We sell through dealers, and they keep asking for an electric multi-rotor drone that flying schools can train on during the week and small survey and inspection firms can work with afterwards. Plan on 1,000 a year. It has to lift 3 kg of payload, bolted on by four M4 screws at 84 x 60 mm, with 80 mm of height free below them. Power is the six-cell 22 Ah pack our dealers already stock: 200 x 92 x 64 mm, 2.5 kg, 22.2 V. Keep it under 9 kg ready to fly without payload, with thrust at least 1.5 times the loaded weight. I want 25 minutes in the air empty and 15 loaded.

One person must be able to fold it by hand, propellers still on, into a 700 x 500 x 600 mm space in a car. Students will be rough with it, so count on landings at three times its loaded weight, and if one motor quits it must come down level, not tumble. It lives outdoors in sun and drizzle. Dealers do the repairs, so they must be able to change a broken arm with hex keys and no soldering.

Build cost has to stay under 1,500 euros, battery and electronics included, with tooling spread over three years. We have our own mills, lathes, a router, a laser and press brake, printers, welding and an assembly bench. Outside we can call on foundries, moulders, a rubber shop, extruders, grinders, platers and painters, a board house and the usual catalogue suppliers.

---

## What the loads come to

I size for the limits: 9 kg plus 3 kg of payload is 12 kg, or 118 N.

- **Thrust:** 1.5 x 118 = 177 N, so six rotors at 30 N each.
- **Arm root:** 30 N at 368 mm from the hinge is 11 N·m.
- **Landing:** 3 x 117.7 = 353 N, or 88 N on each of four struts if it lands level, 177 N on each of two if on one skid.
- **Battery and payload mounting:** about 6 kg hangs under the body. I take 3 g downwards and 1 g sideways.

## Rotors and folding

| Choice | Option | At the brief's limits | Verdict |
|---|---|---|---|
| Rotors | four | 44 N each; with one lost, it tumbles | out |
| | six | 30 N each; four can still carry it | taken |
| | eight | on the same 1,000 mm circle, propellers shrink from 457 to 340 mm, a quarter less disc area, and two more motor sets are paid for | out |
| Arms | fold up | over 800 mm tall; thrust opens the joint | out |
| | fold flat | 398 mm arms overlap along a 310 mm body, so hinges need several heights; the lock carries the thrust moment | out |
| | fold down | 502 mm tall; thrust shuts the joint | taken |
| Speed controllers | in the body | three motor leads through each hinge, and heat in a closed shell | out |
| | in the pods | two leads and a signal pair through each hinge | taken |

Rotor centres are 500 mm apart, which leaves about 43 mm between neighbouring propellers. The arms rise 7 degrees, which costs under 1 % of lift. Folding down ties arm length to leg height. The pod's far edge is 398 mm along the arm from the hinge, and the hinge is 407 mm above the ground, so the corner pods hang about 7 mm clear.

## A joint that thrust closes

The pin lies 16 mm below the arm's axis. Thrust presses the top of the arm's butt face against the root, 31 mm above the pin: 11,040 / 31 = 356 N, with the same pull on the pin. The lock only has to hold the arm against dropping. In a 3 g landing the outer 0.4 kg or so makes about 4 N·m.

The lock is a union nut, M32 x 1.5, which ten turns free. It then slides along the tube. Two disc springs beside the hinge eye give friction, so a released arm sinks slowly.

The tube is 25 x 23 mm carbon fibre. At the end of its socket, 30 x 310 = 9,300 N·mm over a section modulus of 435 mm³ is 21 MPa. Cable access sets its bore: the power plug is 16 x 8.2 mm, 18 mm corner to corner. A 20 mm tube with the same wall has an 18 mm bore and leaves it no clearance.

## A body in two layers

Each hinge root is screwed to the body's floor and to a 3 mm deck 47.5 mm above it. The 11 N·m becomes about 232 N in each. Opposite arms cancel through the deck and floor, so the canopy need carry none of it and can be a thin plastic cover that lets satellite signals through. Two bare plates on spacers would carry the load too, but would leave the electronics open to rain.

## Motor and propeller

| Case, per rotor | Torque needed | Motor gives |
|---|---|---|
| Hover with payload | 0.41 N·m | 0.55 N·m continuous |
| 30 N of thrust | 0.69 N·m | 0.95 N·m peak |

A direct-drive outrunner at 335 rpm/V does this without gears. Two 695 bearings carry a 5 mm shaft. The air gap is 0.3 mm, so the turned parts must run true.

Each blade weighs about 21 g, centred 99 mm from the axis. At 5,600 rpm (586 rad/s) it pulls 0.021 x 0.099 x 586² = 710 N. A 6 mm steel sleeve, let into hub and strap, takes this in double shear: 710 / (2 x 20 mm²) = 18 MPa. The M3 screw inside only clamps. The blade's nylon eye is weaker: 710 / (9.9 x 4.8) = 15 MPa before the hole's notch, so fatigue and creep need a long spin test.

## Legs, battery and payload

The struts are 16 x 1 mm tube splayed 20 degrees. Left free, each would put 88 N x 138 mm = 12 N·m into the plastic floor. Rungs 170 mm up the struts, joined by one brace, tie the legs together. Below the rung a strut sees 88 x 58 = 5.1 N·m, or 31 MPa. A landing on one skid isn't balanced through the brace, so some 12 N·m a strut can still reach the floor.

The battery sits on a tray under the body and slides in from the nose. Two crossbars below the tray take the payload, with 92 mm between them and the brace.

## Materials and processes

At 1,000 aircraft there are 6,000 arms and 12,000 blades a year, enough for dies and moulds.

| Pieces | Material | Process and what it asks |
|---|---|---|
| Centre body, lock collar, tees, blades | PA6-GF30 | injection moulding; draft, even walls |
| Canopy | ASA | injection moulding; stands sun |
| Hinge roots, knuckles, pods, pod covers, leg sockets | aluminium A380 | die casting; fits machined after, except on the covers |
| Motor base, bell cap, spacer | aluminium 6061-T6 | turning; base and cap have their bores cut in one chucking with the pilot or spigot |
| Hub; strap | aluminium 6061-T6; 5052-H32 | milling; laser, then milled seats |
| Hinge pin, pivot sleeve | stainless 303 | turning |
| Motor shaft | stainless 420 | turned, hardened, ground |
| Struts, skids, rungs, brace, tray rails | aluminium 6063-T6 | sawn stock |
| Crossbars; hangers | aluminium 6061-T6; 5052-H32 | sawn bar; laser and bend |
| Deck, tray | phenolic laminate | routing |
| Feet, gaskets, pads, planned propeller holders | EPDM, silicone, foam | moulded feet; the rest die-cut |
| Distribution board, speed controllers | FR4 | etched and assembled by the board house; the distribution board is to be coated on our bench |

The cost aim gives both hands of hinge root one symmetrical casting. Only the machining decides which side the pin enters.

Bought in: tubes, stators, magnet rings, bearings, battery, flight controller, satellite unit, receiver, connectors and fasteners.

## Wiring

The battery plugs into a 150 A socket in the tail. A distribution board feeds six arms through 40 A fuses. Once its battery leads are soldered on, it is to get a silicone coating on both faces, with the contacts masked; this isn't in the model yet. At full thrust a motor's shaft takes about 370 W; at 82 % efficiency that is 450 W, or some 120 A for all six. The leads run inside the arms, with slack behind each hinge for the fold. The payload gets a fused 22.2 V socket in the keel.

## Assembly and repair

1. Hinge roots go into the body, then arms and pins, landing gear and tray.
2. Each motor takes its upper bearing first, then the bell and shaft, then the spacer and lower bearing. In this order a tool can back each ring directly, so the balls carry no press force.
3. Pods are run on the bench, then their leads are drawn through the tubes.
4. The board, the deck with its avionics, the canopy, the propellers and the battery follow.

To change an arm, a dealer unplugs the battery, takes off the canopy, unplugs three leads at the flight controller, lifts the deck, unplugs the arm's two connectors, frees the collar and unscrews the pin with a 3 mm key.

## Check against the brief

| Target | Verdict |
|---|---|
| 1,000 a year | not shown: repeated shapes come from dies, moulds or cut stock, but the hours on our own machines and bench have to be added up |
| 3 kg on 84 x 60 mm, 80 mm free | met: 92 mm |
| Stocked battery | met: 92 x 64 mm goes into 119 x 82 mm |
| Under 9 kg | met: 7.5 kg |
| Thrust 1.5 times loaded weight | met as peak thrust: 179 / 103 = 1.73; the motors' continuous torque gives about 24 N a rotor, or 1.4 |
| 25 and 15 minutes | to be tested; 80 % of 22 Ah at an estimated 33 and 54 A gives 32 and 19.5 |
| Folds into 700 x 500 x 600 mm | size met: about 576 x 426 x 502 mm, with the blades held back along the arms; one person can free the collars by hand, but the blade holders are still to be drawn |
| Level descent on one motor less | to be tested; four rotors at 26 N each, two turning each way |
| 3 g landing | to be tested, above all the plastic floor and tees; the floor must first be worked out for one skid, and stiffened if it fails |
| Sun and drizzle | to be tested |
| Arm change with keys, no soldering | met: keys of 2, 2.5 and 3 mm, two plugs on the arm's leads |
| 1,500 euros | not costed: parts, work and tooling have to be priced before release; served by six rotors, the shared root casting and bought tubes and motor cores |

Trade-offs, and what they leave open:

- After a motor failure the other motors run above their continuous rating and heading control suffers, so the pilot must land at once. They need 0.60 N·m against 0.55; if a bench run shows that they can't last the descent, they need larger stators.
- The brace crosses the view of a camera looking straight down. Survey work needs that view, so two braces nearer the struts must replace it; the present tees leave no room for them on the rungs, so these joints must be redrawn too.
- Nothing on the aircraft holds a folded propeller still. Six foam holders, not yet in the model, are to come in the box, one to push over each pair of blades and its arm tube; loose ones can be left behind, so they need tethers.
- The body's floor has open slots for the folding arms, so spray from below can get in. A short on the distribution board could bring the aircraft down, which is why the board is to be coated. The coating can't cover the contacts in its sockets, so before release the drizzle test must include spray from below, and the slots need flaps if water reaches those contacts.
- The deck must come off to unplug an arm.
- The bearing fits need gauging on every motor.

design.py (build123d, millimetres) builds the pieces and their assembly, and ends with product, the parts list, where each made piece names the folder of its shop programs. Part 1 of 3:

FILE: design.py
"""Folding hexacopter. The nose is at -x; each arm has a frame of its own, x along the tube and z along the rotor."""
import math
from functools import cache

from build123d import *


# Airframe
ARMS = (30, 90, 150, 210, 270, 330)
SIDE_ARMS = (90, 270)
CLOCKWISE = (90, 210, 330)
HUB_ANGLES = (132, 187, 56, 124, 181, 42)
BLADE_SWINGS = ((13, -3), (7, 1), (2, 1), (-8, -6), (-1, 0), (-3, -13))
DIHEDRAL = 7
ARM_R, ARM_Z = 140, 422.5
MOTOR_S = 368
DRAFT = 1.5  # of mouldings and castings
STOCK, LEAD_IN = 0.4, 0.3  # left on castings for machining; chamfer at fits

# Centre body
WALL = 2.5
KEEL_Z, FLOOR_Z, CHIN_Z, RIM_Z = 380, 398, 414, 447
INNER_Z = FLOOR_Z + WALL
NOSE_X, SIDE_Y = 155, 106
HULL_CORNERS = ((147, 37), (134, 44), (103, 97))
KEEL_X, KEEL_HALF, KEEL_END_HALF, KEEL_TAPER = 70, 42, 26, 8
BAY_R, BAY_BACK, BAY_HALF, BAY_FLARE = 151, 92, 27.5, 10
BAY_RIB_Y, RIB_T, BAY_RIB_H, BAY_RIB_R = 19.4, 2.2, 24, 106
FLOOR_RIB_H, FLOOR_RIB_END = 10, 100
NOTCH_HALF, SWING_HALF, SWING_R = 17.3, 10, 133
BADGE_W, BADGE_Z, BADGE_DEEP = 48, 441, 0.8
VENT_X, VENT_L, VENT_W, VENT_PITCH, VENTS = -131, 8, 2.4, 5.5, 7
TAIL_X, TAIL_HALF = 155.2, 22
INLET_Z, INLET_W, INLET_H = 408.5, 24, 12  # AS150 panel socket
INLET_SCREW_Y, INLET_DEEP = 15.5, 3  # its flange lies behind the tail panel
LIGHT_Z, LIGHT_H, LIGHT_T, LIGHT_TOP, LIGHT_FOOT = 431, 22, 6, 26, 18
LIGHT_HOLE = (10, 7)  # lets the light's plug through
OUTLET_X, OUTLET_THREAD, OUTLET_PITCH = -110, 10, 0.75  # M8 payload socket, with its M10 x 0.75 body
PEG_D, PEG_H = 4, 3  # locates a hinge root
M3_CLEAR, M4_CLEAR, M4_SINK = 3.4, 4.5, 9

# Canopy, measured from its rim
SKIN = 2
SPONGE_T, SPONGE_GAP, SPONGE_W = 2, 1.3, 3.5  # the gaskets shed rain; the body breathes through its floor, the pods through the arms
CANOPY_Z = RIM_Z + SPONGE_GAP
CANOPY_LEAN, ROOF_END, SHOULDER_FALL = 20, 165, 0.33
ROOF_MIDDLE = (42, 50, 3.5, 55, 41.5)  # ridge: half width, height, crown; its foot: half width, height
ROOF_ENDS = (31.5, 14, 2, 37, 7)
TAB_TIP_H, TAB_RISE, TAB_TIP_LEAN, TAB_SIDE_LEAN = 9, 9, 24, 36
EDGE_BLEND, RIDGE_BLEND = 2, 6
CANOPY_SCREW_R, CANOPY_SEAT, CANOPY_POST = 141.5, 8, 5

# Arm fold, in the arm's frame
PIN_DROP, PIN_SHANK_D, PIN_END = 16, 7, 27
PIN_D, PIN_PLAY, PIN_SEAT, PIN_TIP, PIN_THREAD = 5, 0.03, -11, -17.5, 4  # along the pin, from the arm's middle
PIN_RELIEF_D, PIN_RELIEF_W, PIN_KEY, PIN_KEY_DEEP = 3, 1.3, 3, 3
THREAD_D, THREAD_PITCH, THREAD_MINOR = 32, 1.5, 30.4  # M32 x 1.5
STUB_NECK, STUB_END, STUB_BORE = 14.5, 31, 24.5
ROOT_HALF, ROOT_FOOT, ROOT_BACK, ROOT_PLATE, ROOT_FACE = 17, 3.5, -29, 7.6, 10.6
ROOT_SCREW_X, ROOT_SCREW_Y, ROOT_BOSS_H = -22, 11, 7.5
SLOT_HALF, SLOT_END, SLOT_TOP, SLOT_CORNER = 8.3, -8.5, -6, 3
EYE_R, TONGUE_W, TONGUE_TOP, TONGUE_UNDER, TONGUE_BLEND = 7.2, 16, -5.6, -12.3, 1
TONGUE_CORE = (8.5, -12, 1.6)  # x, z, radius
# The pin's step presses the bushes onto two disc springs with 720 N. That gives the fold about 1.2 N m of friction,
# so an arm that is let go sinks slowly, and a folded one stays where it is.
SPRING_D, SPRING_BORE, SPRING_FREE, SPRING_FITTED = 14, 7.2, 1.1, 0.9  # DIN 2093 A14
BUSH_D, BUSH_L, BUSH_FLANGE_D, BUSH_FLANGE = 7, 7, 10, 1
CHEEK_Y, CHEEK_PLAY = 9, 0.6  # the play lets the eye in with its springs free
EYE_HALF, EYE_FACE_END = CHEEK_Y - BUSH_FLANGE - SPRING_FITTED, 8
SLEEVE_D, SLEEVE_END, KNUCKLE_WAY = 30, 57.5, 20  # the way lets an XT60 plug through
DOWEL_X, DOWEL_D, DOWEL_L, DOWEL_PRESS = 50, 3, 6, 0.02  # two dowels clock the tube to the hinge, and so the rotor's axis
COLLAR_S, COLLAR_L, COLLAR_D, COLLAR_TIP_D, COLLAR_TAPER, COLLAR_RIBS = 18, 45, 37, 32.5, 35, 24
COLLAR_BEAD_D, COLLAR_BEAD_W = 39.6, 2.5
COLLAR_THREAD, COLLAR_RELIEF_W, COLLAR_LIP_D = 14, 3, 25.6  # from the collar's mouth
COLLAR_LIP = SLEEVE_END - COLLAR_S
DRAG_RING, DRAG_RING_Z, DRAG_GROOVE_D, DRAG_GROOVE_W = 1.5, 42, 27.5, 2  # for an O-ring 25 x 1.5
LOCK_TURNS = 10  # until the collar is off the stub
TUBE_D, TUBE_BORE, TUBE_S, TUBE_L, TUBE_SEAT = 25, 23, 34, 300, 25.1
GROMMET_L, GROMMET_BORE, GROMMET_GRIP = 8, 8.4, 0.7
CABLE_BOW, SIGNAL_ARCH = 22, 36  # slack in the body for the fold: aside, and the throttle pair's height over the board

# Drive pod, from where the arm meets the rotor's axis
POD_D, POD_BOTTOM, POD_STEP, POD_TOP, POD_DECK = 61, -15, 9, 15, 3
SOCKET_D, SOCKET_END = 29, -70
SOCKET_FLARE = ((-35, SOCKET_D), (-31, 30), (-27, 33.2), (-24, 38), (-19.5, 42))  # where it blends into the pod: x, width
CABLE_WAY = 20
SOCKET_FLOOR = TUBE_S + TUBE_L - MOTOR_S
COLLAR_TRAVEL = MOTOR_S + SOCKET_END - COLLAR_S - COLLAR_L  # once off its thread, the lock collar slides along the tube as far as the pod
POD_LUGS, LUG_Z, LUG_R, LUG_HALF, LUG_SEAT = (-58, -39), -19, 4.5, 7, 6.2
SLIT_W, SLIT_SAW, POD_SLIT_END, POD_SLIT_Z = 1.5, 40, -44, -31
KEY_SCREW_X, KEY_SCREW_L, KEY_BOSS_D, KEY_BOSS_Z = -55, 5, 6, 15.6
SHAFT_HOLE_D, PILOT_DEEP, LEAD_D = 11, 2.1, 3.4  # 14 AWG leads
MR60, MR60_PITCH, MR60_PIN_HOLE, PHASE_X = (21, 8.2, 14, 1, 7), 6.5, 2.8, 18.3  # AMASS MR60: width, depth, height, wall, depth of the mouth
SEAL_WALL, SEAL_GRIP, PLUG_LIP, PLUG_LIP_T = 1, 0.25, 1.7, 1  # round the motor's plug in the pod's deck
GASKET_T, GASKET_GAP = 1.2, 0.9
COVER_SCREW_R, COVER_POST_D, COVER_TAP_DEPTH, M25_CLEAR = 24, 6, 8, 2.9
COVER_T, COVER_FLAT, FIN_H, FIN_T, FIN_PITCH, FINS = 1.6, 0.6, 2.4, 1.8, 4, 11
COVER_TOP = POD_BOTTOM - GASKET_GAP
ESC_D, ESC_Z, ESC_T, ESC_HOLE = 55, -13, 1.6, 2.7
HEAT_PAD, HEAT_PAD_X, HEAT_PAD_T, HEAT_PAD_GAP = (20, 26), 4, 1, 0.8
ESC_SUPPLY = ((-23.5, 3), (-23.5, -3))
ESC_SIGNAL = (-23, 9)
ESC_PHASES = [(PHASE_X, k * MR60_PITCH) for k in (1, 0, -1)]

# Motor
BASE_D, BASE_PILOT_D, BASE_BOTTOM, BASE_FLANGE_TOP, BASE_TOP, BASE_LIP_D = 32, 18, 13, 20, 29, 11
BASE_SCREW_R, STATOR_SHOULDER_D, STATOR_Z = 12.5, 21, 20.5
STATOR_D, STATOR_H, STATOR_BORE, SLOTS, POLES, AIR_GAP = 50, 8, 18, 24, 28, 0.3
BEARING_D, BEARING_W, SPACER_L = 13, 4, 7  # 695
BEARING_PRESS, SHAFT_PRESS = 0.01, 0.02
BEARING_TOP = BASE_BOTTOM + 2 * BEARING_W + SPACER_L
SHAFT_D, SHAFT_END, SHAFT_HEAD_D, SHAFT_HEAD_H = 5, 11, 6.5, 1.5
CLIP_GROOVE_D, CLIP_GROOVE_W, CLIP_T = 3.2, 0.7, 0.6  # DIN 6799
GROOVE_Z = BASE_BOTTOM - CLIP_GROOVE_W
BELL_D, BELL_BOTTOM, BELL_SEAM, BELL_TOP, YOKE_BORE = 58, 16, 32.3, 35, 55
CAP_BOSS_D, CAP_CONE_D, CAP_TOP = 22, 42, 37
CAP_UNDER, CAP_NOSE_D = 30.8, 7.4

# Propeller
PIVOT_X, HUB_SCREW_X = 19, 6
HUB_END_R, HUB_WAIST, HUB_MIDDLE_R, HUB_BLEND = 8, 12, 9, 4
HUB_PLATE, HUB_BLOCK, HUB_ACCESS_D, HUB_SCREW_SEAT, HUB_PILOT_DEEP = 5.5, 21, 6, 4, 2
STRAP_T, WASHER_D, WASHER_T, ROOT_T, ROOT_R, ROOT_PLAY = 2.5, 14, 0.5, 4.8, 8, 0.2
ROOT_RIB_HALF, ROOT_RIB_L = 5.5, 28
# A blade pulls 710 N at 5,600 rpm. A steel sleeve, let into hub and strap, carries that in double shear; the screw only clamps.
PIVOT_D, PIVOT_BORE, PIVOT_PLAY, PIVOT_IN_HUB, PIVOT_IN_STRAP = 6, 3.2, 0.02, 1.5, 1
BLADE_RING_BORE, BLADE_RING, RING_GROOVE_W, RING_GROOVE_DEEP = 10, 1.5, 2, 1  # an O-ring under the lower washer gives the blade its friction
HUB_H = HUB_PLATE + ROOT_T + 2 * WASHER_T + ROOT_PLAY
PIVOT_L = PIVOT_IN_HUB + HUB_H - HUB_PLATE + PIVOT_IN_STRAP
BLADE_Z = CAP_TOP + HUB_H - WASHER_T - ROOT_T / 2
BLADE_RING_Z = CAP_TOP + HUB_PLATE + (ROOT_PLAY - RING_GROOVE_DEEP) / 2
BLADE_STOP = 100
# Blade sections: distance from the pivot; y, then z, of leading and trailing edge; thickness; fullness
BLADE_SHANK = ((3, 7, -7, 0, 0, 3.8, 1), (10, 7.5, -8, 0.2, -0.4, 3.7, 0.8), (19, 10.5, -13.5, 2, -3.4, 4, 0.4), (30, 13, -21.5, 3.7, -7.8, 4, 0.1), (41, 14, -28, 4.5, -11.5, 3.8, 0))
BLADE_SPAN = (BLADE_SHANK[-1], (80, 13, -24, 4.5, -6.5, 3.3, 0), (120, 11.5, -20, 3.3, -4, 2.8, 0), (160, 9, -16.5, 1.5, -3, 2.3, 0), (199, 6, -13.5, -0.5, -3, 1.7, 0))
BLADE_TIP = (BLADE_SPAN[-1], (204.5, 1.5, -14, -0.3, -2, 1.4, 0), (209, -9, -16, 0.8, 0.2, 1.1, 0))
BLADE_CAMBER, TRAILING_T = 0.04, 0.8  # a trailing edge that fills

# Landing gear, in the leg's frame: x along the skid, z up the struts
FOOT_D, FOOT_L, FOOT_END, FOOT_GROOVES, FOOT_GRIP = 35, 65, 6, (6, 11, 51, 56), 0.8
SKID_D, SKID_L, SKID_Y, SPLAY = 20, 414, 215, 20
STRUT_D, STRUT_X, LEG_WALL, RUNG_T = 16, 60, 1, 170
TEE_WALL, TEE_BAND_D, TEE_BAND_W, TEE_BLEND = 2.5, 23.5, 5, 6
TEE_FLOOR, TEE_WAIST_D, TEE_CROTCH, TEE_CROTCH_SEAT = 8, 13, 4.5, 8.5  # from the through tube's face
NUTS = {2.5: (5, 2), 3: (5.5, 2.4), 10: (16, 5)}  # ISO 4032, and ISO 4035 for M10: across flats, height
TEE_LUGS = {2.5: (11.2, 8, 2.8), 3: (13.5, 9.4, 3.3)}  # for each size of screw: from the branch's axis, width of the lug, seat of the head
SKID_TEE = (SKID_D, 36, 44, 3)  # through tube, length along it, length of the branch, screws in the lugs
RUNG_TEE = (STRUT_D, 24, 36, 2.5)
LEG_SOCKET_D, LEG_SOCKET_L, LEG_SOCKET_FLOOR, LEG_SEAT = 21, 48, -9, 16.1
LEG_FLANGE, LEG_FLANGE_Y, LEG_FLANGE_T = (42, 25), 1, 5.5
LEG_SCREWS = tuple((x, y) for x in (-15.5, 15.5) for y in (-4, 8))
LEG_LUG_Y, LEG_LUG_Z, LEG_SLIT_Y, LEG_SLIT_END = 13, -42, 26, -36
SKID_Z = FOOT_D / 2
LEG_L = (FLOOR_Z - SKID_Z) / math.cos(math.radians(SPLAY))
LEG_TOP_Y = SKID_Y - LEG_L * math.sin(math.radians(SPLAY))
RUNG_Y = SKID_Y - RUNG_T * math.sin(math.radians(SPLAY))
RUNG_Z = SKID_Z + RUNG_T * math.cos(math.radians(SPLAY))
STRUT_START, RUNG_START = SKID_D / 2 + TEE_FLOOR, STRUT_D / 2 + TEE_FLOOR
STRUT_L = LEG_L + LEG_SOCKET_FLOOR - STRUT_START
RUNG_L, BRACE_L = 2 * (STRUT_X - RUNG_START), 2 * (RUNG_Y - RUNG_START)

# Battery tray
TRAY, TRAY_T, TRAY_Z, TRAY_CORNER = (236, 166), 2.5, 288, 6
TRAY_SLOT, TRAY_SLOT_GRID, TRAY_SLOT_PITCH = (28, 4), (5, 6), (44, 15)
RAIL, RAIL_L, RAIL_SCREW_X, RAIL_GROOVE = 10, 210, 90, (3, 1.5)
CROSSBAR_X, CROSSBAR_W, CROSSBAR_T, PAYLOAD_PITCH = 42, 10, 8, 60  # the payload bolts to four M4 holes, 84 x 60
HANGER_Y, HANGER_W, HANGER_T, HANGER_BEND, HANGER_FLANGE = 64.5, 28, 3, 3, 19.5
HANGER_H = FLOOR_Z - TRAY_Z - 0.5
HANGER_SCREW_X, HANGER_NUT_Y, CLINCH_HOLE = 7.5, -13.5, 4.2
RAIL_Y = HANGER_Y + RAIL / 2
BATTERY, BATTERY_PAD, BATTERY_PAD_T = (200, 92, 64), (180, 80), 2
BAND_X, BAND_W, BAND_T, BAND_SLOT = 26, 20, 1.5, (24, 4)
BAND_Y = BATTERY[1] / 2 + BAND_T / 2

# Electronics under the canopy
PDB, PDB_T, PDB_Z, PDB_CORNER, POST_PITCH = (116, 108), 2, 406, 16, (60, 94)
PDB_TOP = PDB_Z + PDB_T
PDB_HOLE, XT60_PITCH = 3.2, 7.2
XT60_R, SIGNAL_R, SUPPLY_PADS, SUPPLY_HOLE = 40, 49.8, ((50, 7), (50, -7)), 5.4
HARNESS_X, HARNESSES = -52.5, {"Harness": (10, -9), "Supply": (6, 15), "Payload": (4, -30.5)}  # sockets at the front of the board: ways, y
STANDOFF_L, DECK_T, DECK_CORNER, DECK_WINDOW = 40, 3, 6, (16, 36)
DECK_R, DECK_SCREW_R, DECK_TIP_W, DECK_END_R, DECK_FLANK_R = 137, 130, 22, 116, 76  # its tips, and its edge between them
DECK_HOLE_D, DECK_HOLE_R, DECK_SIDE_HOLE_R = 34, 90, 74  # lightening holes
DECK_Z = PDB_TOP + STANDOFF_L
DECK_TOP = DECK_Z + DECK_T
FC, FC_X, DAMPER_T, FC_PORT_Y = (64, 44, 17), 6, 3, 14
PORT_Z = DECK_TOP + DAMPER_T + FC[2] / 2
GNSS_D, GNSS_H, GNSS_X = 50, 15, -86
RECEIVER, RECEIVER_X = (36, 24, 14), 80

MIN_Z = (Align.CENTER, Align.CENTER, Align.MIN)
MAX_Z = (Align.CENTER, Align.CENTER, Align.MAX)
LEVEL = Plane.XY.rotated((0, DIHEDRAL, 0))  # the level, in an arm's frame
LEG_LEVEL = Plane.XY.rotated((-SPLAY, 0, 0))  # the level, in a leg's frame


def slope(degrees):
    return math.tan(math.radians(degrees))


def inset(points, distances):
    """An anticlockwise polygon with each side moved in: by one distance, or by one for each side."""
    count = len(points)
    distances = distances if isinstance(distances, tuple) else (distances,) * count
    sides = []
    for k, (a, distance) in enumerate(zip(points, distances)):
        b = points[(k + 1) % count]
        length = math.dist(a, b)
        nx, ny = (a[1] - b[1]) / length, (b[0] - a[0]) / length
        sides.append((nx, ny, nx * a[0] + ny * a[1] + distance))
    corners = []
    for (a, b, c), (d, e, f) in zip(sides[-1:] + sides, sides):
        corners.append(((c * e - b * f) / (a * e - b * d), (a * f - c * d) / (a * e - b * d)))
    return corners


def flat(points):
    return Face(Wire.make_polygon(points))


def hull_outline(z, shrink):
    """The body's plan without its bays: round nose, tail and flanks, and flats for the corner arms."""
    quarter = [(NOSE_X, 0), *HULL_CORNERS, (0, SIDE_Y)]
    half = quarter + [(-x, y) for x, y in quarter[-2:0:-1]]
    p = [(x, y, z) for x, y in inset(half + [(-x, -y) for x, y in half], shrink)]
    edges = []
    for k in range(0, 16, 4):
        edges += [Edge.make_three_point_arc(p[k - 1], p[k], p[k + 1]), Edge.make_line(p[k + 1], p[k + 2]), Edge.make_line(p[k + 2], p[k + 3])]
    return Face(Wire(edges))


def bay_plan(angle):
    back, flare = (BAY_BACK, BAY_FLARE) if angle in SIDE_ARMS else (BAY_BACK + 24, 0)
    return [(back, -BAY_HALF - flare), (BAY_R, -BAY_HALF), (BAY_R, BAY_HALF), (back, BAY_HALF + flare)]


def bay_outline(angle, z, shrink):
    plan = flat([(x, y, z) for x, y in inset(bay_plan(angle), shrink)])
    return Rot(0, 0, angle) * plan.fillet_2d(EDGE_BLEND, plan.vertices().group_by(Axis.X)[-1])


def keel_outline(z, wall):
    end = NOSE_X + 1 - (CHIN_Z - z) - wall * math.sqrt(2)
    shrink = KEEL_TAPER * (FLOOR_Z - z) / (FLOOR_Z - KEEL_Z) + wall * 1.1
    half = [(end, shrink - KEEL_END_HALF), (end, KEEL_END_HALF - shrink), (KEEL_X, KEEL_HALF - shrink), (-KEEL_X, KEEL_HALF - shrink)]
    return flat([(x, y, z) for x, y in half + [(-x, -y) for x, y in half]])


def arm_frame(angle):
    return Rot(0, 0, angle) * Pos(ARM_R, 0, ARM_Z) * Rot(0, -DIHEDRAL, 0)


def turned(radius, angle, x=0, y=0):
    """A point at that radius and angle, moved on by x along the radius and y across it."""
    c, s = math.cos(math.radians(angle)), math.sin(math.radians(angle))
    return ((radius + x) * c - y * s, (radius + x) * s + y * c)


def across(x, y, z):
    """A sketch plane at that point whose normal is +y."""
    return Plane((x, y, z), x_dir=(1, 0, 0), z_dir=(0, 1, 0))


PIN_R, _, PIN_Z = (arm_frame(0) * Pos(0, 0, -PIN_DROP)).position
STRUT_PLACES = [(side * STRUT_X, turn) for turn in (0, 180) for side in (1, -1)]
ROOT_HOLES = [turned(ARM_R, a, ROOT_SCREW_X, side * ROOT_SCREW_Y) for a in ARMS for side in (1, -1)]
LEG_HOLES = [turned(0, turn, x + dx, LEG_TOP_Y + dy) for x, turn in STRUT_PLACES for dx, dy in LEG_SCREWS]
HANGER_HOLES = [turned(0, turn, x + side * HANGER_SCREW_X, HANGER_Y + HANGER_NUT_Y) for x, turn in STRUT_PLACES for side in (1, -1)]
POSTS = [(sx * POST_PITCH[0] / 2, sy * POST_PITCH[1] / 2) for sx in (1, -1) for sy in (1, -1)]
CANOPY_HOLES = [turned(CANOPY_SCREW_R, a) for a in ARMS]
COVER_HOLES = [turned(COVER_SCREW_R, 45 + 90 * k) for k in range(4)]
BASE_HOLES = [turned(BASE_SCREW_R, 45 + 90 * k) for k in range(4)]
TRAY_HOLES = [(end * RAIL_SCREW_X, side * RAIL_Y) for side in (1, -1) for end in (-1, 1)]
CROSSBAR_HOLES = [(end * CROSSBAR_X, side * RAIL_Y) for end in (1, -1) for side in (1, -1)]
TIE_HOLES = [turned(DECK_SCREW_R, a) for a in ARMS]
DECK_HOLES = [turned(DECK_SIDE_HOLE_R if a in SIDE_ARMS else DECK_HOLE_R, a) for a in ARMS]
RAIL_HOLES = [x + side * HANGER_SCREW_X for x in (STRUT_X, -STRUT_X) for side in (1, -1)]
BAND_SLOTS = [(sx * BAND_X, sy * BAND_Y) for sx in (1, -1) for sy in (1, -1)]
# The side of its bay from which each hinge pin goes in
PIN_WAYS = [1 if a in (30, 210) else -1 for a in ARMS]


# ---------------------------------------------------------------- centre body and canopy

@cache
def body_form(wall):
    """The outside of the body; with a wall, the room in it."""
    low, high = FLOOR_Z + wall, RIM_Z + bool(wall)
    below, above = (wall + (RIM_Z - z) * slope(DRAFT) for z in (low, high))
    chin = NOSE_X + 1 - CHIN_Z - wall * math.sqrt(2)
    with BuildPart() as form:
        loft([hull_outline(low, below), hull_outline(high, above)], ruled=True)
        with BuildSketch(Plane.XZ):
            Polygon((-chin - KEEL_Z, KEEL_Z), (chin + KEEL_Z, KEEL_Z), (chin + CANOPY_Z + 5, CANOPY_Z + 5), (-chin - CANOPY_Z - 5, CANOPY_Z + 5), align=None)
        extrude(amount=2 * SIDE_Y, both=True, mode=Mode.INTERSECT)
        loft([keel_outline(KEEL_Z + wall, wall), keel_outline(low, wall)], ruled=True)
        for angle in ARMS:
            loft([bay_outline(angle, low, below), bay_outline(angle, high, above)], ruled=True)
        # flat tail panel for the power socket and the light
        panel = [(TAIL_X - 34, -TAIL_HALF), (TAIL_X, -TAIL_HALF), (TAIL_X, TAIL_HALF), (TAIL_X - 34, TAIL_HALF)]
        loft([flat([(x, y, z) for x, y in inset(panel, (side, face, side, 0))]) for z, side, face in ((low, below, wall * 1.2), (high, above, wall))], ruled=True)
    return form.part


@cache
def badge_recess():
    with BuildPart() as recess:
        with BuildSketch(Plane.YZ.offset(-NOSE_X - 2)):
            half = BADGE_W / 2
            Polygon((-half, CHIN_Z - 8), (half, CHIN_Z - 8), (half - 4, BADGE_Z), (4 - half, BADGE_Z), align=None)
        extrude(amount=12)
        loft([hull_outline(z, BADGE_DEEP + (RIM_Z - z) * slope(DRAFT)) for z in (FLOOR_Z, RIM_Z)], ruled=True, mode=Mode.SUBTRACT)
    return recess.part


@cache
def tail_openings(reach=3):
    """Openings for the power socket, its screws and the light's plug."""
    with BuildPart() as openings:
        with BuildSketch(Plane.YZ.offset(TAIL_X - 5)):
            with Locations((0, INLET_Z)):
                RectangleRounded(INLET_W + 0.6, INLET_H + 0.6, 2.3)
            with Locations((INLET_SCREW_Y, INLET_Z), (-INLET_SCREW_Y, INLET_Z)):
                Circle(M3_CLEAR / 2)
            with Locations((0, LIGHT_Z)):
                RectangleRounded(*LIGHT_HOLE, 1)
        extrude(amount=5 + reach)
    return openings.part


@cache
def body_openings():
    with BuildPart() as openings:
        # notches for the hinge roots, and slots for the knuckles to swing in
        with BuildSketch(Plane.XY.offset(INNER_Z)):
            with PolarLocations(BAY_R - 1, len(ARMS), ARMS[0]):
                Rectangle(8, 2 * NOTCH_HALF)
        extrude(amount=RIM_Z - INNER_Z + 1, taper=-0.8)
        with BuildSketch(Plane.XY.offset(FLOOR_Z - 1)):
            with PolarLocations(SWING_R + 9.5, len(ARMS), ARMS[0]):
                RectangleRounded(19, 2 * SWING_HALF, 2)
        extrude(amount=WALL + 2, taper=-DRAFT)
        # vents in the chin
        with BuildSketch(Plane.XY.offset(KEEL_Z + 1)):
            with Locations((VENT_X, 0)), GridLocations(0, VENT_PITCH, 1, VENTS):
                SlotOverall(VENT_L, VENT_W)
        extrude(amount=FLOOR_Z - KEEL_Z, taper=-1)
        # screw holes in the floor
        with Locations(*[(x, y, FLOOR_Z) for x, y in ROOT_HOLES]):
            Cylinder(M4_CLEAR / 2, WALL + 1, align=MIN_Z)
        with Locations(*[(x, y, FLOOR_Z) for x, y in LEG_HOLES + HANGER_HOLES]):
            Cylinder(M3_CLEAR / 2, WALL + 1, align=MIN_Z)
        with Locations((OUTLET_X, 0, KEEL_Z)):
            Cylinder(OUTLET_THREAD / 2 + 0.15, WALL + 1, align=MIN_Z)
    return openings.part


@cache
def body_moulding():
    with BuildPart() as body:
        add(body_form(0))
        add(badge_recess(), mode=Mode.SUBTRACT)
        add(body_form(WALL), mode=Mode.SUBTRACT)
        # ribs beside the hinge roots
        with BuildSketch(Plane.XY.offset(INNER_Z - 0.5)):
            with PolarLocations(0, len(ARMS), ARMS[0]):
                with GridLocations(0, 2 * BAY_RIB_Y, 1, 2), Locations(((BAY_RIB_R + BAY_R - 2.5) / 2, 0)):
                    Rectangle(BAY_R - 2.5 - BAY_RIB_R, RIB_T)
        extrude(amount=BAY_RIB_H, taper=0.6)
        # ribs across the floor over the legs
        with BuildSketch(Plane.XY.offset(INNER_Z - 0.5)):
            with GridLocations(2 * STRUT_X, KEEL_HALF + FLOOR_RIB_END, 2, 2):
                Rectangle(RIB_T, FLOOR_RIB_END - KEEL_HALF)
        extrude(amount=FLOOR_RIB_H, taper=DRAFT)
        with Locations((0, 0, INNER_Z)), PolarLocations(ARM_R + ROOT_SCREW_X, len(ARMS), ARMS[0]):
            Cone(PEG_D / 2 - 0.05, PEG_D / 2 - 0.15, PEG_H, align=MIN_Z)
        # posts for the distribution board, with holes for M3 inserts
        with Locations(*[(x, y, INNER_Z - 0.5) for x, y in POSTS]):
            Cone(4.2, 4, PDB_Z - INNER_Z + 0.5, align=MIN_Z)
            Cylinder(2, 10, align=MIN_Z, mode=Mode.SUBTRACT)
        add(body_openings(), mode=Mode.SUBTRACT)
        add(tail_openings(), mode=Mode.SUBTRACT)
    return body.part


def make_body():
    with BuildPart() as body:
        add(body_moulding())
        # each hinge pin passes freely through one wall of its bay
        with Locations(*[Rot(0, 0, a) * Pos(PIN_R, 0, PIN_Z) * Rot(-90 * way, 0, 0) for a, way in zip(ARMS, PIN_WAYS)]):
            Cylinder(PIN_SHANK_D / 2 + 0.3, PIN_END + 3, align=MIN_Z, mode=Mode.SUBTRACT)
    return body.part


def roof_section(x, ridge, wall):
    half, top, crown, foot, foot_z = ridge
    edge = SIDE_Y + 10
    right = [(edge, -40), (edge, foot_z - SHOULDER_FALL * (edge - foot)), (foot, foot_z), (half, top)]
    p = [(x, y, z) for y, z in inset(right + [(0, top + crown)] + [(-y, z) for y, z in right[::-1]], wall)]
    section = Face(Wire([*(Edge.make_line(p[k - 1], p[k]) for k in (0, 1, 2, 3)), Edge.make_three_point_arc(*p[3:6]), *(Edge.make_line(p[k - 1], p[k]) for k in (6, 7, 8))]))
    return section.fillet_2d(RIDGE_BLEND, [corner for corner in section.vertices() if abs(corner.Y) < SIDE_Y])


def tab_outlines(angle, wall):
    """Foot and top of the tab over an arm's bay. The top rises toward the middle."""
    def ring(z):
        side, tip = (z * slope(lean) + wall / math.cos(math.radians(lean)) for lean in (TAB_SIDE_LEAN, TAB_TIP_LEAN))
        return [(x, y, z) for x, y in inset(bay_plan(angle), (side, tip, side, 0))]
    tip = ring(TAB_TIP_H - wall)
    back = ring(TAB_TIP_H - wall + (tip[1][0] - tip[0][0]) * slope(TAB_RISE))
    return [Rot(0, 0, angle) * flat(points) for points in (ring(-bool(wall)), [back[0], tip[1], tip[2], back[3]])]


@cache
def canopy_form(wall):
    """The outside of the canopy; with a wall, the room in it."""
    lean, thick = slope(CANOPY_LEAN), wall / math.cos(math.radians(CANOPY_LEAN))
    with BuildPart() as form:
        loft([hull_outline(z, thick + z * lean) for z in (-bool(wall), ROOF_MIDDLE[1] + 6)], ruled=True)
        loft([roof_section(-ROOF_END, ROOF_ENDS, thick), roof_section(0, ROOF_MIDDLE, wall), roof_section(ROOF_END, ROOF_ENDS, thick)], mode=Mode.INTERSECT)
        if not wall:
            skirt = [face for face in form.faces() if 0 < face.normal_at().Z < 0.6]
            fillet([edge for face in skirt for edge in face.edges() if edge.bounding_box().min.Z > 1], EDGE_BLEND)
        for angle in ARMS:
            with BuildPart() as tab:
                loft(tab_outlines(angle, wall), ruled=True)
                if not wall:
                    fillet(tab.edges().filter_by_position(Axis.Z, 1, ROOF_MIDDLE[1]), EDGE_BLEND)
    return form.part


def make_canopy():
    with BuildPart() as canopy:
        add(canopy_form(0))
        add(canopy_form(SKIN), mode=Mode.SUBTRACT)
        with Locations(*[(x, y, CANOPY_POST) for x, y in CANOPY_HOLES]):
            Cone(4.3, 4.5, CANOPY_SEAT - CANOPY_POST + 1, align=MIN_Z)
            Cylinder(M3_CLEAR / 2, 10, mode=Mode.SUBTRACT)
        with Locations(*[(x, y, CANOPY_SEAT) for x, y in CANOPY_HOLES]):
            Cone(3.1, 3.4, 4, align=MIN_Z, mode=Mode.SUBTRACT)
    return canopy.part


def make_canopy_gasket():
    with BuildPart() as gasket:
        with BuildSketch():
            for shrink, mode in ((0.2, Mode.ADD), (0.2 + SPONGE_W, Mode.SUBTRACT)):
                add([hull_outline(0, shrink), *(bay_outline(a, 0, shrink) for a in ARMS)], mode=mode)
        extrude(amount=SPONGE_T, dir=(0, 0, 1))
    return gasket.part


# ---------------------------------------------------------------- arm fold

ROOT_FLOOR = LEVEL.offset(INNER_Z - ARM_Z)
ROOT_TOP = CANOPY_Z + CANOPY_POST - ARM_Z
ROOT_TAPS = ((ROOT_TOP, CANOPY_SCREW_R, 3, 0.5, 7), (DECK_Z - ARM_Z, DECK_SCREW_R, 4, 0.7, 8.5))  # for canopy and deck: height, radius, size, pitch, depth


@cache
def root_core():
    """The cable way through the hinge root, and the slot for the knuckle's tongue."""
    length, back = STUB_END + 1 - SLOT_END, 7.5
    r = STUB_BORE / 2 - length * slope(DRAFT)
    with BuildPart() as core:
        with BuildSketch(Plane.YZ.offset(SLOT_END)):
            Circle(r)
            Rectangle(2 * SLOT_HALF, 30, align=(Align.CENTER, Align.MAX))
        extrude(amount=length, taper=-DRAFT)
        with Locations(Plane.YZ.offset(SLOT_END)):
            Cone(r - back * slope(DRAFT), r, back, align=MAX_Z)
    return core.part


@cache
def root_casting():
    height = RIM_Z - INNER_Z
    with BuildPart() as root:
        foot = [(ROOT_BACK, -ROOT_HALF), (ROOT_PLATE, -ROOT_HALF), (ROOT_PLATE, ROOT_HALF), (ROOT_BACK, ROOT_HALF)]
        loft([ROOT_FLOOR * flat([(x, y, z) for x, y in inset(foot, (z * slope(2), 0, z * slope(2), z * slope(DRAFT - DIHEDRAL)))]) for z in (0, ROOT_FOOT)], ruled=True)
        # the plate that closes the body's notch
        faces = ((ROOT_PLATE, ROOT_HALF), (ROOT_FACE, ROOT_HALF - 0.15))
        loft([ROOT_FLOOR * flat([(x, -half, 0), (x, half, 0), (x, half + 0.6, height), (x, -half - 0.6, height)]) for x, half in faces], ruled=True)
        # two gussets and two cheeks for the pin, each from its foot to its top: back edge, inner and outer side, height
        gusset = ((-16, 11.6, 14.8, ROOT_FOOT), (ROOT_PLATE - 2, 12.4, 14, height - 14))
        cheek = ((-4.5, 7, 16.6, ROOT_FOOT), (-3.5, 7, 16.3, 12.5))
        for side in (1, -1):
            for rib in (gusset, cheek):
                loft([ROOT_FLOOR * flat([(x, side * y0, z), (ROOT_PLATE, side * y0, z), (ROOT_PLATE, side * y1, z), (x, side * y1, z)]) for x, y0, y1, z in rib], ruled=True)
        with Locations(ROOT_FLOOR.offset(ROOT_FOOT)), Locations((ROOT_SCREW_X, ROOT_SCREW_Y), (ROOT_SCREW_X, -ROOT_SCREW_Y)):
            Cone(4.8, 4.1, ROOT_BOSS_H - ROOT_FOOT, align=MIN_Z)
        # post for the canopy's screw, and behind it the boss that the deck is screwed to
        post, boss = CANOPY_SCREW_R - ARM_R, (LEVEL.location * Pos(DECK_SCREW_R - ARM_R, 0, DECK_Z - ARM_Z - 5)).position.X
        with BuildSketch(LEVEL.offset(4)):
            with Locations((post, 0)):
                Circle(4.7)
                Rectangle(ROOT_PLATE + 1.5 - post, 9.4, align=(Align.MIN, Align.CENTER))
        extrude(amount=RIM_Z - ARM_Z - 4, taper=DRAFT)
        with Locations(LEVEL.offset(RIM_Z - ARM_Z)), Locations((post, 0)):
            Cone(4, 3.1, ROOT_TOP + ARM_Z - RIM_Z, align=MIN_Z)
        with BuildPart(mode=Mode.PRIVATE) as deck_boss:
            with BuildSketch(Plane.XY.offset(4)):
                with Locations((boss, 0)):
                    Circle(4.9)
                    Rectangle(post + 1.5 - boss, 5.5, align=(Align.MIN, Align.CENTER))
            extrude(amount=DECK_Z - ARM_Z, taper=DRAFT)
            split(bisect_by=LEVEL.offset(DECK_Z - ARM_Z), keep=Keep.BOTTOM)
        add(deck_boss.part)
        # the stub for the lock collar's thread
        with BuildPart(mode=Mode.PRIVATE) as stub:
            with Locations(Plane.YZ.offset(STUB_END + STOCK)):
                Cone(THREAD_D / 2 + 0.8, THREAD_D / 2 + 0.3, STUB_END - 5, align=MAX_Z)
            split(bisect_by=Plane(LEVEL * Plane.YZ.offset(ROOT_FACE - 1)))
        add(stub.part)
        add(root_core(), mode=Mode.SUBTRACT)
    return root.part


@cache
def make_hinge_root():
    """Its pin goes in from -y."""
    with BuildPart() as root:
        add(root_casting())
        with BuildSketch():
            r = THREAD_D / 2
            Polygon((STUB_NECK, r), (STUB_END - 1, r), (STUB_END, r - 1), (STUB_END, 0), (STUB_END + 1, 0), (STUB_END + 1, r + 1), (STUB_NECK, r + 1), align=None)
        revolve(axis=Axis.X, mode=Mode.SUBTRACT)
        with BuildSketch(Plane.XY.offset(SLOT_TOP)):
            with Locations((SLOT_END, -CHEEK_PLAY / 2)):
                RectangleRounded(2 * STUB_END, 2 * CHEEK_Y + CHEEK_PLAY, SLOT_CORNER, align=(Align.MIN, Align.CENTER))
        extrude(amount=-20, mode=Mode.SUBTRACT)
        with Locations(Pos(0, 0, -PIN_DROP) * Rot(90, 0, 0)):
            Cylinder(PIN_SHANK_D / 2, PIN_END, align=MIN_Z, mode=Mode.SUBTRACT)
            Cylinder(PIN_D / 2, -PIN_SEAT, align=MAX_Z, mode=Mode.SUBTRACT)
            Cylinder(PIN_THREAD / 2, PIN_END, align=MAX_Z, mode=Mode.SUBTRACT)
        with Locations(ROOT_FLOOR):
            with Locations((ROOT_SCREW_X, ROOT_SCREW_Y), (ROOT_SCREW_X, -ROOT_SCREW_Y)):
                Cylinder(2, 3 * ROOT_BOSS_H, mode=Mode.SUBTRACT)
            with Locations((ROOT_SCREW_X, 0)):
                Cylinder(PEG_D / 2, 3 * ROOT_FOOT, mode=Mode.SUBTRACT)
        for z, radius, size, pitch, deep in ROOT_TAPS:
            with Locations(LEVEL.offset(z)), Locations((radius - ARM_R, 0)):
                Cylinder(size / 2, deep, align=MAX_Z, mode=Mode.SUBTRACT)
                Cylinder((size - pitch) / 2, deep + 2, align=MAX_Z, mode=Mode.SUBTRACT)
    return root.part


def make_hinge_root_left():
    """The same casting, machined for a pin from +y."""
    with BuildPart() as root:
        add(make_hinge_root())
        mirror(about=Plane.XZ, mode=Mode.REPLACE)
    return root.part


def make_hinge_pin():
    """It screws into the far cheek until its journal seats; z = 0 is the middle of the arm."""
    shank, journal, screw_r, relief = (PIN_SHANK_D - PIN_PLAY) / 2, (PIN_D - PIN_PLAY) / 2, PIN_THREAD / 2, PIN_SEAT - PIN_RELIEF_W
    with BuildPart() as pin:
        with BuildSketch(Plane.XZ):
            Polygon((0, PIN_TIP), (screw_r - 0.5, PIN_TIP), (screw_r, PIN_TIP + 0.5), (screw_r, relief), (PIN_RELIEF_D / 2, relief), (PIN_RELIEF_D / 2, PIN_SEAT), (journal - 0.15, PIN_SEAT),
                    (journal, PIN_SEAT + LEAD_IN), (journal, CHEEK_Y), (shank - 0.15, CHEEK_Y), (shank, CHEEK_Y + LEAD_IN), (shank, PIN_END - 0.5), (shank - 0.5, PIN_END), (0, PIN_END), align=None)
        revolve(axis=Axis.Z)
        with BuildSketch(Plane.XY.offset(PIN_END)):
            RegularPolygon(PIN_KEY / 2, 6, major_radius=False)
        extrude(amount=-PIN_KEY_DEEP, mode=Mode.SUBTRACT)
        with Locations((0, 0, PIN_END)):
            Hole(PIN_KEY / 2, PIN_KEY_DEEP + 1)
    return pin.part


@cache
def knuckle_core(reach=1):
    floor = TUBE_S + STOCK
    length = SLEEVE_END + reach - floor
    with BuildPart() as core:
        with Locations(Plane.YZ.offset(floor)):
            Cone(11.5, 11.5 + length * slope(2), length, align=MIN_Z)
        # the cable way ends above the tongue
        with BuildSketch(Plane.YZ.offset(floor)):
            Circle(KNUCKLE_WAY / 2)
            with Locations((0, TONGUE_TOP)):
                Rectangle(KNUCKLE_WAY, KNUCKLE_WAY, align=(Align.CENTER, Align.MAX), mode=Mode.SUBTRACT)
        extrude(amount=STUB_END - 1 - floor, taper=2)
    return core.part


def tongue_section(y):
    """The tongue with its eye, at y from the parting line."""
    draft, low, high = abs(y) * slope(DRAFT), -PIN_DROP - EYE_R, -PIN_DROP + EYE_R
    outline = [(0, low), (4.5, low), (15, TONGUE_UNDER), (STUB_END + 2, TONGUE_UNDER), (STUB_END + 2, TONGUE_TOP), (11, TONGUE_TOP), (4, high), (0, high)]
    p = [(x, y, z) for x, z in inset(outline, (draft,) * 7 + (0,))]
    return Face(Wire([*Wire.make_polygon(p, close=False).edges(), Edge.make_three_point_arc(p[-1], (draft - EYE_R, y, -PIN_DROP), p[0])]))


@cache
def knuckle_casting():
    butt = STUB_END - 2 * STOCK
    with BuildPart() as knuckle:
        with BuildSketch(Plane.YZ.offset(butt)):
            Circle(SLEEVE_D / 2 + STOCK)
        extrude(amount=SLEEVE_END + STOCK - butt)
        # as cast, the butt face falls away to both sides of the parting line
        with BuildSketch():
            back = butt + 20 * slope(DRAFT)
            Polygon((butt, 0), (back, -20), (SLEEVE_END + 1, -20), (SLEEVE_END + 1, 20), (back, 20), align=None)
        extrude(amount=20, both=True, mode=Mode.INTERSECT)
        loft([tongue_section(y) for y in (-TONGUE_W / 2, 0, TONGUE_W / 2)], ruled=True)
        fillet([edge for edge in knuckle.edges().filter_by(Axis.Z) if abs(edge.center().X - butt) < 1 and abs(abs(edge.center().Y) - TONGUE_W / 2) < 0.01], TONGUE_BLEND)
        add(knuckle_core(), mode=Mode.SUBTRACT)
        # the eye and the thick of the tongue are cored from both sides
        for x, z, radius in ((0, -PIN_DROP, BUSH_D / 2 - 0.8), TONGUE_CORE):
            with BuildSketch(across(x, 0, z)):
                Circle(radius)
            extrude(amount=TONGUE_W / 2, both=True, taper=-4, mode=Mode.SUBTRACT)
    return knuckle.part


def make_knuckle():
    r, land = SLEEVE_D / 2, TONGUE_W / 2 + TONGUE_BLEND
    with BuildPart() as knuckle:
        add(knuckle_casting())
        with BuildSketch():
            Polygon((STUB_END - 2, r), (SLEEVE_END - LEAD_IN, r), (SLEEVE_END, r - LEAD_IN), (SLEEVE_END, 0), (SLEEVE_END + 1, 0), (SLEEVE_END + 1, r + 1), (STUB_END - 2, r + 1), align=None)
        revolve(axis=Axis.X, mode=Mode.SUBTRACT)
        with Locations(Plane.YZ.offset(SLEEVE_END)):
            CounterSinkHole(TUBE_SEAT / 2, TUBE_SEAT / 2 + LEAD_IN, SLEEVE_END - TUBE_S, 90)
        # the butt face, where it meets the stub, and the faces of the eye
        for x, half in ((STUB_END, land), (EYE_FACE_END, EYE_HALF)):
            with BuildSketch(Plane.YZ.offset(x)):
                Rectangle(2 * SLEEVE_D, 2 * SLEEVE_D)
                Rectangle(2 * half, SLEEVE_D, align=(Align.CENTER, Align.MAX), mode=Mode.SUBTRACT)
            extrude(amount=-x - EYE_R, mode=Mode.SUBTRACT)
        for x, z, diameter in ((0, -PIN_DROP, BUSH_D), (DOWEL_X, 0, DOWEL_D - DOWEL_PRESS)):
            with Locations(across(x, 0, z)):
                Cylinder(diameter / 2, 2 * SLEEVE_D, mode=Mode.SUBTRACT)
    return knuckle.part


@cache
def collar_moulding():
    r, bead, bore = COLLAR_D / 2, COLLAR_BEAD_D / 2, THREAD_MINOR / 2
    with BuildPart() as collar:
        with BuildSketch(Plane.XZ):
            Polygon((bore + 1.3, 0), (bead, 0), (bead - 0.1, COLLAR_BEAD_W - 0.7), (r, COLLAR_BEAD_W), (r - 0.45, COLLAR_TAPER), (COLLAR_TIP_D / 2 + 0.6, COLLAR_L - 0.8),
                    (COLLAR_TIP_D / 2 - 0.2, COLLAR_L), (COLLAR_LIP_D / 2, COLLAR_L), (COLLAR_LIP_D / 2 + 0.15, COLLAR_LIP), (bore - 0.5, COLLAR_LIP), (bore - 0.1, 1.4), align=None)
        revolve(axis=Axis.Z)
        with BuildSketch():
            with PolarLocations(r - 0.5, COLLAR_RIBS):
                Circle(1.5)
        extrude(amount=COLLAR_TAPER - 3, taper=1.2)
    return collar.part


def make_lock_collar():
    """A union nut: it screws onto the stub, and its lip draws the knuckle against the stub's face."""
    with BuildPart() as collar:
        add(collar_moulding())
        Cylinder(THREAD_MINOR / 2, COLLAR_LIP, align=MIN_Z, mode=Mode.SUBTRACT)
        Cylinder(THREAD_D / 2, COLLAR_THREAD, align=MIN_Z, mode=Mode.SUBTRACT)
        with Locations((0, 0, COLLAR_THREAD)):
            Cylinder(THREAD_D / 2 + 0.1, COLLAR_RELIEF_W, align=MIN_Z, mode=Mode.SUBTRACT)
        with Locations((0, 0, DRAG_RING_Z)):
            Cylinder(DRAG_GROOVE_D / 2, DRAG_GROOVE_W, mode=Mode.SUBTRACT)
    return collar.part


def make_arm_tube():
    """The holes for the dowels and the key screw are drilled in one jig."""
    with BuildPart() as tube:
        with BuildSketch(Plane.YZ):
            Circle(TUBE_D / 2)
            Circle(TUBE_BORE / 2, mode=Mode.SUBTRACT)
        extrude(amount=TUBE_L)
        with Locations((MOTOR_S + KEY_SCREW_X - TUBE_S, 0, 0)):
            Cylinder(1.55, TUBE_D, align=MIN_Z, mode=Mode.SUBTRACT)
        with Locations(across(DOWEL_X - TUBE_S, 0, 0)):
            Cylinder(DOWEL_D / 2 + 0.025, 2 * TUBE_D, mode=Mode.SUBTRACT)
    return tube.part

# ---------------------------------------------------------------- drive pod

@cache
def pod_room():
    r, deck = POD_D / 2 - 2.2, POD_TOP - POD_DECK
    with BuildPart() as room:
        with BuildSketch(Plane.XZ):
            Polygon((0, POD_BOTTOM - 1), (r, POD_BOTTOM - 1), (r - 0.6, POD_STEP - 4), (r - 1.6, POD_STEP - 1), (r - 1.7, deck - 1), (r - 2.7, deck), (0, deck), align=None)
        revolve(axis=Axis.Z)
        # posts for the cover's screws, each tied to the wall
        with BuildSketch(Plane.XY.offset(ESC_Z + ESC_T)):
            with PolarLocations(COVER_SCREW_R, 4, 45):
                Circle(2.6)
                Rectangle(6, 2.4, align=(Align.MIN, Align.CENTER))
        extrude(amount=deck - ESC_Z, taper=-1.2, mode=Mode.SUBTRACT)
    return room.part


@cache
def pod_core(reach=1):
    length = SOCKET_FLOOR - STOCK - SOCKET_END + reach
    with BuildPart() as core:
        with Locations(Plane.YZ.offset(SOCKET_FLOOR - STOCK)):
            Cone(11.2 + length * slope(DRAFT), 11.2, length, align=MAX_Z)
            Cone(CABLE_WAY / 2, CABLE_WAY / 2 - 0.4, 11, align=MIN_Z)
    return core.part


@cache
def pod_form():
    r, bell = POD_D / 2, BELL_D / 2
    with BuildPart() as pod:
        with BuildSketch(Plane.XZ):
            Polygon((0, POD_BOTTOM), (r - 0.35, POD_BOTTOM), (r, 0), (r - 0.2, POD_STEP - 1), (bell + 0.2, POD_STEP), (bell, POD_TOP + STOCK), (0, POD_TOP + STOCK), align=None)
        revolve(axis=Axis.Z)
        with BuildSketch(Plane.YZ.offset(SOCKET_END)):
            Circle(SOCKET_D / 2)
        extrude(amount=SOCKET_FLARE[0][0] - SOCKET_END)
        for x, width in SOCKET_FLARE:
            with BuildSketch(Plane.YZ.offset(x)):
                Ellipse(width / 2, SOCKET_D / 2)
        loft()
        # a low boss gives the key screw its length of thread
        with Locations((KEY_SCREW_X, 0, KEY_BOSS_Z)):
            Cone(KEY_BOSS_D / 2 + 0.5, KEY_BOSS_D / 2, 2.5, align=MAX_Z)
        with BuildPart(mode=Mode.PRIVATE) as lug:
            with BuildSketch(Plane.XZ):
                with Locations((0, LUG_Z)):
                    Circle(LUG_R)
                Polygon((LUG_R, LUG_Z), (LUG_R + 0.8, -8), (-LUG_R - 0.8, -8), (-LUG_R, LUG_Z), align=None)
            extrude(amount=LUG_HALF + 1, both=True)
            with BuildSketch(Plane.XY.offset(-7)):
                Rectangle(20, 2 * LUG_HALF)
            extrude(amount=-20, taper=DRAFT, mode=Mode.INTERSECT)
        with Locations(*[(x, 0, 0) for x in POD_LUGS]):
            add(lug.part)
    return pod.part


@cache
def pod_casting():
    with BuildPart() as pod:
        add(pod_form())
        add(pod_room(), mode=Mode.SUBTRACT)
        add(pod_core(), mode=Mode.SUBTRACT)
    return pod.part


def phase_outline(grow):
    """The outline of the motor's plug, made larger all round."""
    with BuildSketch() as outline:
        RectangleRounded(MR60[1] + 2 * grow, MR60[0] + 2 * grow, 2 + grow)
    return outline.sketch


def make_pod():
    with BuildPart() as pod:
        add(pod_casting())
        with Locations((0, 0, POD_TOP)):
            Cylinder(BASE_D / 2 + 0.5, 2 * STOCK, align=MIN_Z, mode=Mode.SUBTRACT)
            CounterBoreHole(SHAFT_HOLE_D / 2, BASE_PILOT_D / 2, PILOT_DEEP, 2 * POD_DECK)
            with Locations(*BASE_HOLES):
                Hole(M3_CLEAR / 2, POD_DECK + 1)
        # a stepped slot for the motor's plug
        for grow, deep in ((SEAL_WALL, POD_DECK + 1), (PLUG_LIP + 0.2, PLUG_LIP_T)):
            extrude(Pos(PHASE_X, 0, POD_TOP + STOCK) * phase_outline(grow), -deep - STOCK, mode=Mode.SUBTRACT)
        with Locations((KEY_SCREW_X, 0, KEY_BOSS_Z)):
            Hole(1.5, KEY_SCREW_L + 1)
        with Locations(*[(x, y, ESC_Z + ESC_T) for x, y in COVER_HOLES]):
            Cylinder(1.25, COVER_TAP_DEPTH, align=MIN_Z, mode=Mode.SUBTRACT)
            Cylinder(1.025, COVER_TAP_DEPTH + 1.5, align=MIN_Z, mode=Mode.SUBTRACT)
        with Locations(Plane((SOCKET_END, 0, 0), z_dir=(-1, 0, 0))):
            CounterSinkHole(TUBE_SEAT / 2, TUBE_SEAT / 2 + 0.5, SOCKET_FLOOR - SOCKET_END, 90)
        with Locations(*[across(x, 0, LUG_Z) for x in POD_LUGS]):
            Cylinder(1.5, 4 * LUG_HALF, mode=Mode.SUBTRACT)
            Cylinder(M3_CLEAR / 2, 2 * LUG_HALF, align=MIN_Z, mode=Mode.SUBTRACT)
            with Locations((0, 0, LUG_SEAT)):
                Cylinder(3, LUG_HALF, align=MIN_Z, mode=Mode.SUBTRACT)
        with BuildSketch(Plane.XZ):
            with Locations((POD_SLIT_END - SLIT_SAW / 2, POD_SLIT_Z)):
                SlotCenterToCenter(SLIT_SAW, SLIT_SAW)
        extrude(amount=SLIT_W / 2, both=True, mode=Mode.SUBTRACT)
    return pod.part


def make_pod_cover():
    """The finned lid under the pod, which cools the speed controller; z = 0 is its gasket face."""
    r, post = POD_D / 2 - 0.4, ESC_Z - COVER_TOP
    with BuildPart() as cover:
        with BuildSketch():
            Circle(r)
            with Locations((COVER_FLAT - r, 0)):
                Rectangle(2, POD_D, align=(Align.MAX, Align.CENTER), mode=Mode.SUBTRACT)
        extrude(amount=-COVER_T, taper=6)
        with BuildSketch(Plane.XY.offset(-COVER_T)):
            for k in range(FINS):
                x = (k - (FINS - 1) / 2) * FIN_PITCH
                with Locations((x, 0)):
                    SlotOverall(2 * math.sqrt((r - 0.8) ** 2 - x * x) if abs(x) < 13 else 25, FIN_T, rotation=90)
        extrude(amount=-FIN_H, taper=5)
        with Locations(*COVER_HOLES):
            Cone(COVER_POST_D / 2 + 0.2, COVER_POST_D / 2, post, align=MIN_Z)
            Hole(M25_CLEAR / 2)
        with BuildSketch():
            with Locations((HEAT_PAD_X, 0)):
                RectangleRounded(HEAT_PAD[0] + 1, HEAT_PAD[1] + 1, 2)
        extrude(amount=post - HEAT_PAD_GAP, taper=10)
    return cover.part


def make_pod_gasket():
    with BuildPart() as gasket:
        with BuildSketch():
            Circle(POD_D / 2 - 0.1)
            Circle(POD_D / 2 - 3.2, mode=Mode.SUBTRACT)
        extrude(amount=GASKET_T)
    return gasket.part


def make_speed_controller():
    with BuildPart() as board:
        Cylinder(ESC_D / 2, ESC_T, align=MIN_Z)
        with Locations(*COVER_HOLES):
            Hole(ESC_HOLE / 2)
        with Locations(*ESC_SUPPLY):
            Hole(1.25)
        with Locations(*ESC_PHASES):
            Hole(MR60_PIN_HOLE / 2)
    return board.part


# ---------------------------------------------------------------- motor

def make_motor_base():
    pilot, seat, flange, shoulder, bore = BASE_PILOT_D / 2 - 0.02, STATOR_BORE / 2 - 0.02, BASE_D / 2, STATOR_SHOULDER_D / 2, (BEARING_D - BEARING_PRESS) / 2
    with BuildPart() as base:
        with BuildSketch(Plane.XZ):
            Polygon((bore + LEAD_IN, BASE_BOTTOM), (pilot - LEAD_IN, BASE_BOTTOM), (pilot, BASE_BOTTOM + LEAD_IN), (pilot, POD_TOP), (flange, POD_TOP), (flange, BASE_FLANGE_TOP),
                    (shoulder, BASE_FLANGE_TOP), (shoulder, STATOR_Z), (seat, STATOR_Z), (seat, BASE_TOP - LEAD_IN), (seat - LEAD_IN, BASE_TOP), (BASE_LIP_D / 2, BASE_TOP),
                    (BASE_LIP_D / 2, BEARING_TOP), (bore, BEARING_TOP), (bore, BASE_BOTTOM + LEAD_IN), align=None)
        revolve(axis=Axis.Z)
        with Locations(*BASE_HOLES):
            Hole(1.5)
    return base.part


def make_bearing_spacer():
    with BuildPart() as spacer:
        Cylinder(BEARING_D / 2 - 0.04, SPACER_L, align=MIN_Z)
        chamfer(spacer.edges().filter_by(GeomType.CIRCLE).sort_by(Axis.Z)[-1], LEAD_IN)
        Hole(BASE_LIP_D / 2)
    return spacer.part


def make_bell_cap():
    r, spigot = BELL_D / 2, YOKE_BORE / 2 - 0.02
    with BuildPart() as cap:
        with BuildSketch(Plane.XZ):
            Polygon((SHAFT_D / 2, BEARING_TOP), (CAP_NOSE_D / 2, BEARING_TOP), (CAP_NOSE_D / 2, CAP_UNDER), (spigot - LEAD_IN, CAP_UNDER), (spigot, CAP_UNDER + LEAD_IN), (spigot, BELL_SEAM),
                    (r - LEAD_IN, BELL_SEAM), (r, BELL_SEAM + LEAD_IN), (r, BELL_TOP - 1), (r - 1, BELL_TOP), (CAP_CONE_D / 2, BELL_TOP), (CAP_BOSS_D / 2, CAP_TOP),
                    (SHAFT_D / 2 + LEAD_IN, CAP_TOP), (SHAFT_D / 2, CAP_TOP - LEAD_IN), align=None)
        revolve(axis=Axis.Z)
        with GridLocations(2 * HUB_SCREW_X, 0, 2, 1):
            Hole(1.5)
    return cap.part


def make_motor_shaft():
    r, seat, head, groove, top = SHAFT_D / 2, (SHAFT_D + SHAFT_PRESS) / 2, SHAFT_HEAD_D / 2, CLIP_GROOVE_D / 2, CAP_TOP + SHAFT_HEAD_H
    with BuildPart() as shaft:
        with BuildSketch(Plane.XZ):
            Polygon((0, SHAFT_END), (r - LEAD_IN, SHAFT_END), (r, SHAFT_END + LEAD_IN), (r, GROOVE_Z), (groove, GROOVE_Z), (groove, BASE_BOTTOM), (r, BASE_BOTTOM), (r, BEARING_TOP + 0.5),
                    (seat, BEARING_TOP + 1), (seat, CAP_TOP), (head, CAP_TOP), (head, top - LEAD_IN), (head - LEAD_IN, top), (0, top), align=None)
        revolve(axis=Axis.Z)
    return shaft.part


def make_stator():
    r = STATOR_D / 2
    with BuildPart() as stator:
        with BuildSketch():
            Circle(r)
            Circle(r - 1, mode=Mode.SUBTRACT)
            with PolarLocations(r, SLOTS, 180 / SLOTS):
                Rectangle(4, 1.4, mode=Mode.SUBTRACT)
            Circle(r - 9.5)
            with PolarLocations(r - 5.2, SLOTS):
                Rectangle(9.4, 2)
            Circle(STATOR_BORE / 2, mode=Mode.SUBTRACT)
        extrude(amount=STATOR_H)
        with PolarLocations(r - 4.9, SLOTS), Locations((0, 0, STATOR_H / 2)):
            Box(7, 4, STATOR_H + 3.6)
    return stator.part


def make_magnet_ring():
    with BuildPart() as ring:
        with BuildSketch():
            Circle(BELL_D / 2)
            Circle(YOKE_BORE / 2, mode=Mode.SUBTRACT)
        extrude(amount=BELL_SEAM - BELL_BOTTOM)
        with BuildSketch(Plane.XY.offset(STATOR_Z - 1 - BELL_BOTTOM)):
            with PolarLocations(STATOR_D / 2 + AIR_GAP, POLES):
                Rectangle(2.6, 4.6, align=(Align.MIN, Align.CENTER))
        extrude(amount=STATOR_H + 2)
    return ring.part


# ---------------------------------------------------------------- propeller

@cache
def hub_outline():
    with BuildSketch() as outline:
        Rectangle(2 * PIVOT_X, HUB_WAIST)
        Circle(HUB_MIDDLE_R)
        with GridLocations(2 * PIVOT_X, 0, 2, 1):
            Circle(HUB_END_R)
        fillet([v for v in outline.vertices() if abs(abs(v.Y) - HUB_WAIST / 2) < 0.01], HUB_BLEND)
    return outline.sketch


def make_hub():
    with BuildPart() as hub:
        extrude(hub_outline(), HUB_H)
        with Locations((0, 0, HUB_PLATE)), GridLocations(HUB_BLOCK + 20, 0, 2, 1):
            Box(20, 20, HUB_H, align=MIN_Z, mode=Mode.SUBTRACT)
        with Locations((0, 0, HUB_H)):
            with GridLocations(2 * HUB_SCREW_X, 0, 2, 1):
                CounterBoreHole(M3_CLEAR / 2, HUB_ACCESS_D / 2, HUB_H - HUB_SCREW_SEAT)
        with Locations((0, 0, HUB_PLATE)), GridLocations(2 * PIVOT_X, 0, 2, 1):
            CounterBoreHole(1.5, PIVOT_D / 2, PIVOT_IN_HUB)
        with BuildSketch(Plane.XY.offset(HUB_PLATE)):
            with GridLocations(2 * PIVOT_X, 0, 2, 1):
                Circle((BLADE_RING_BORE + BLADE_RING + RING_GROOVE_W) / 2)
                Circle((BLADE_RING_BORE + BLADE_RING - RING_GROOVE_W) / 2, mode=Mode.SUBTRACT)
        extrude(amount=-RING_GROOVE_DEEP, mode=Mode.SUBTRACT)
        Cylinder(SHAFT_HEAD_D / 2 + 0.05, HUB_PILOT_DEEP, align=MIN_Z, mode=Mode.SUBTRACT)
    return hub.part


def make_hub_strap():
    with BuildPart() as strap:
        extrude(hub_outline(), STRAP_T)
        with GridLocations(2 * HUB_SCREW_X, 0, 2, 1):
            Hole(HUB_ACCESS_D / 2)
        with GridLocations(2 * PIVOT_X, 0, 2, 1):
            Hole(PIVOT_BORE / 2)
            Cylinder(PIVOT_D / 2, PIVOT_IN_STRAP, align=MIN_Z, mode=Mode.SUBTRACT)
    return strap.part
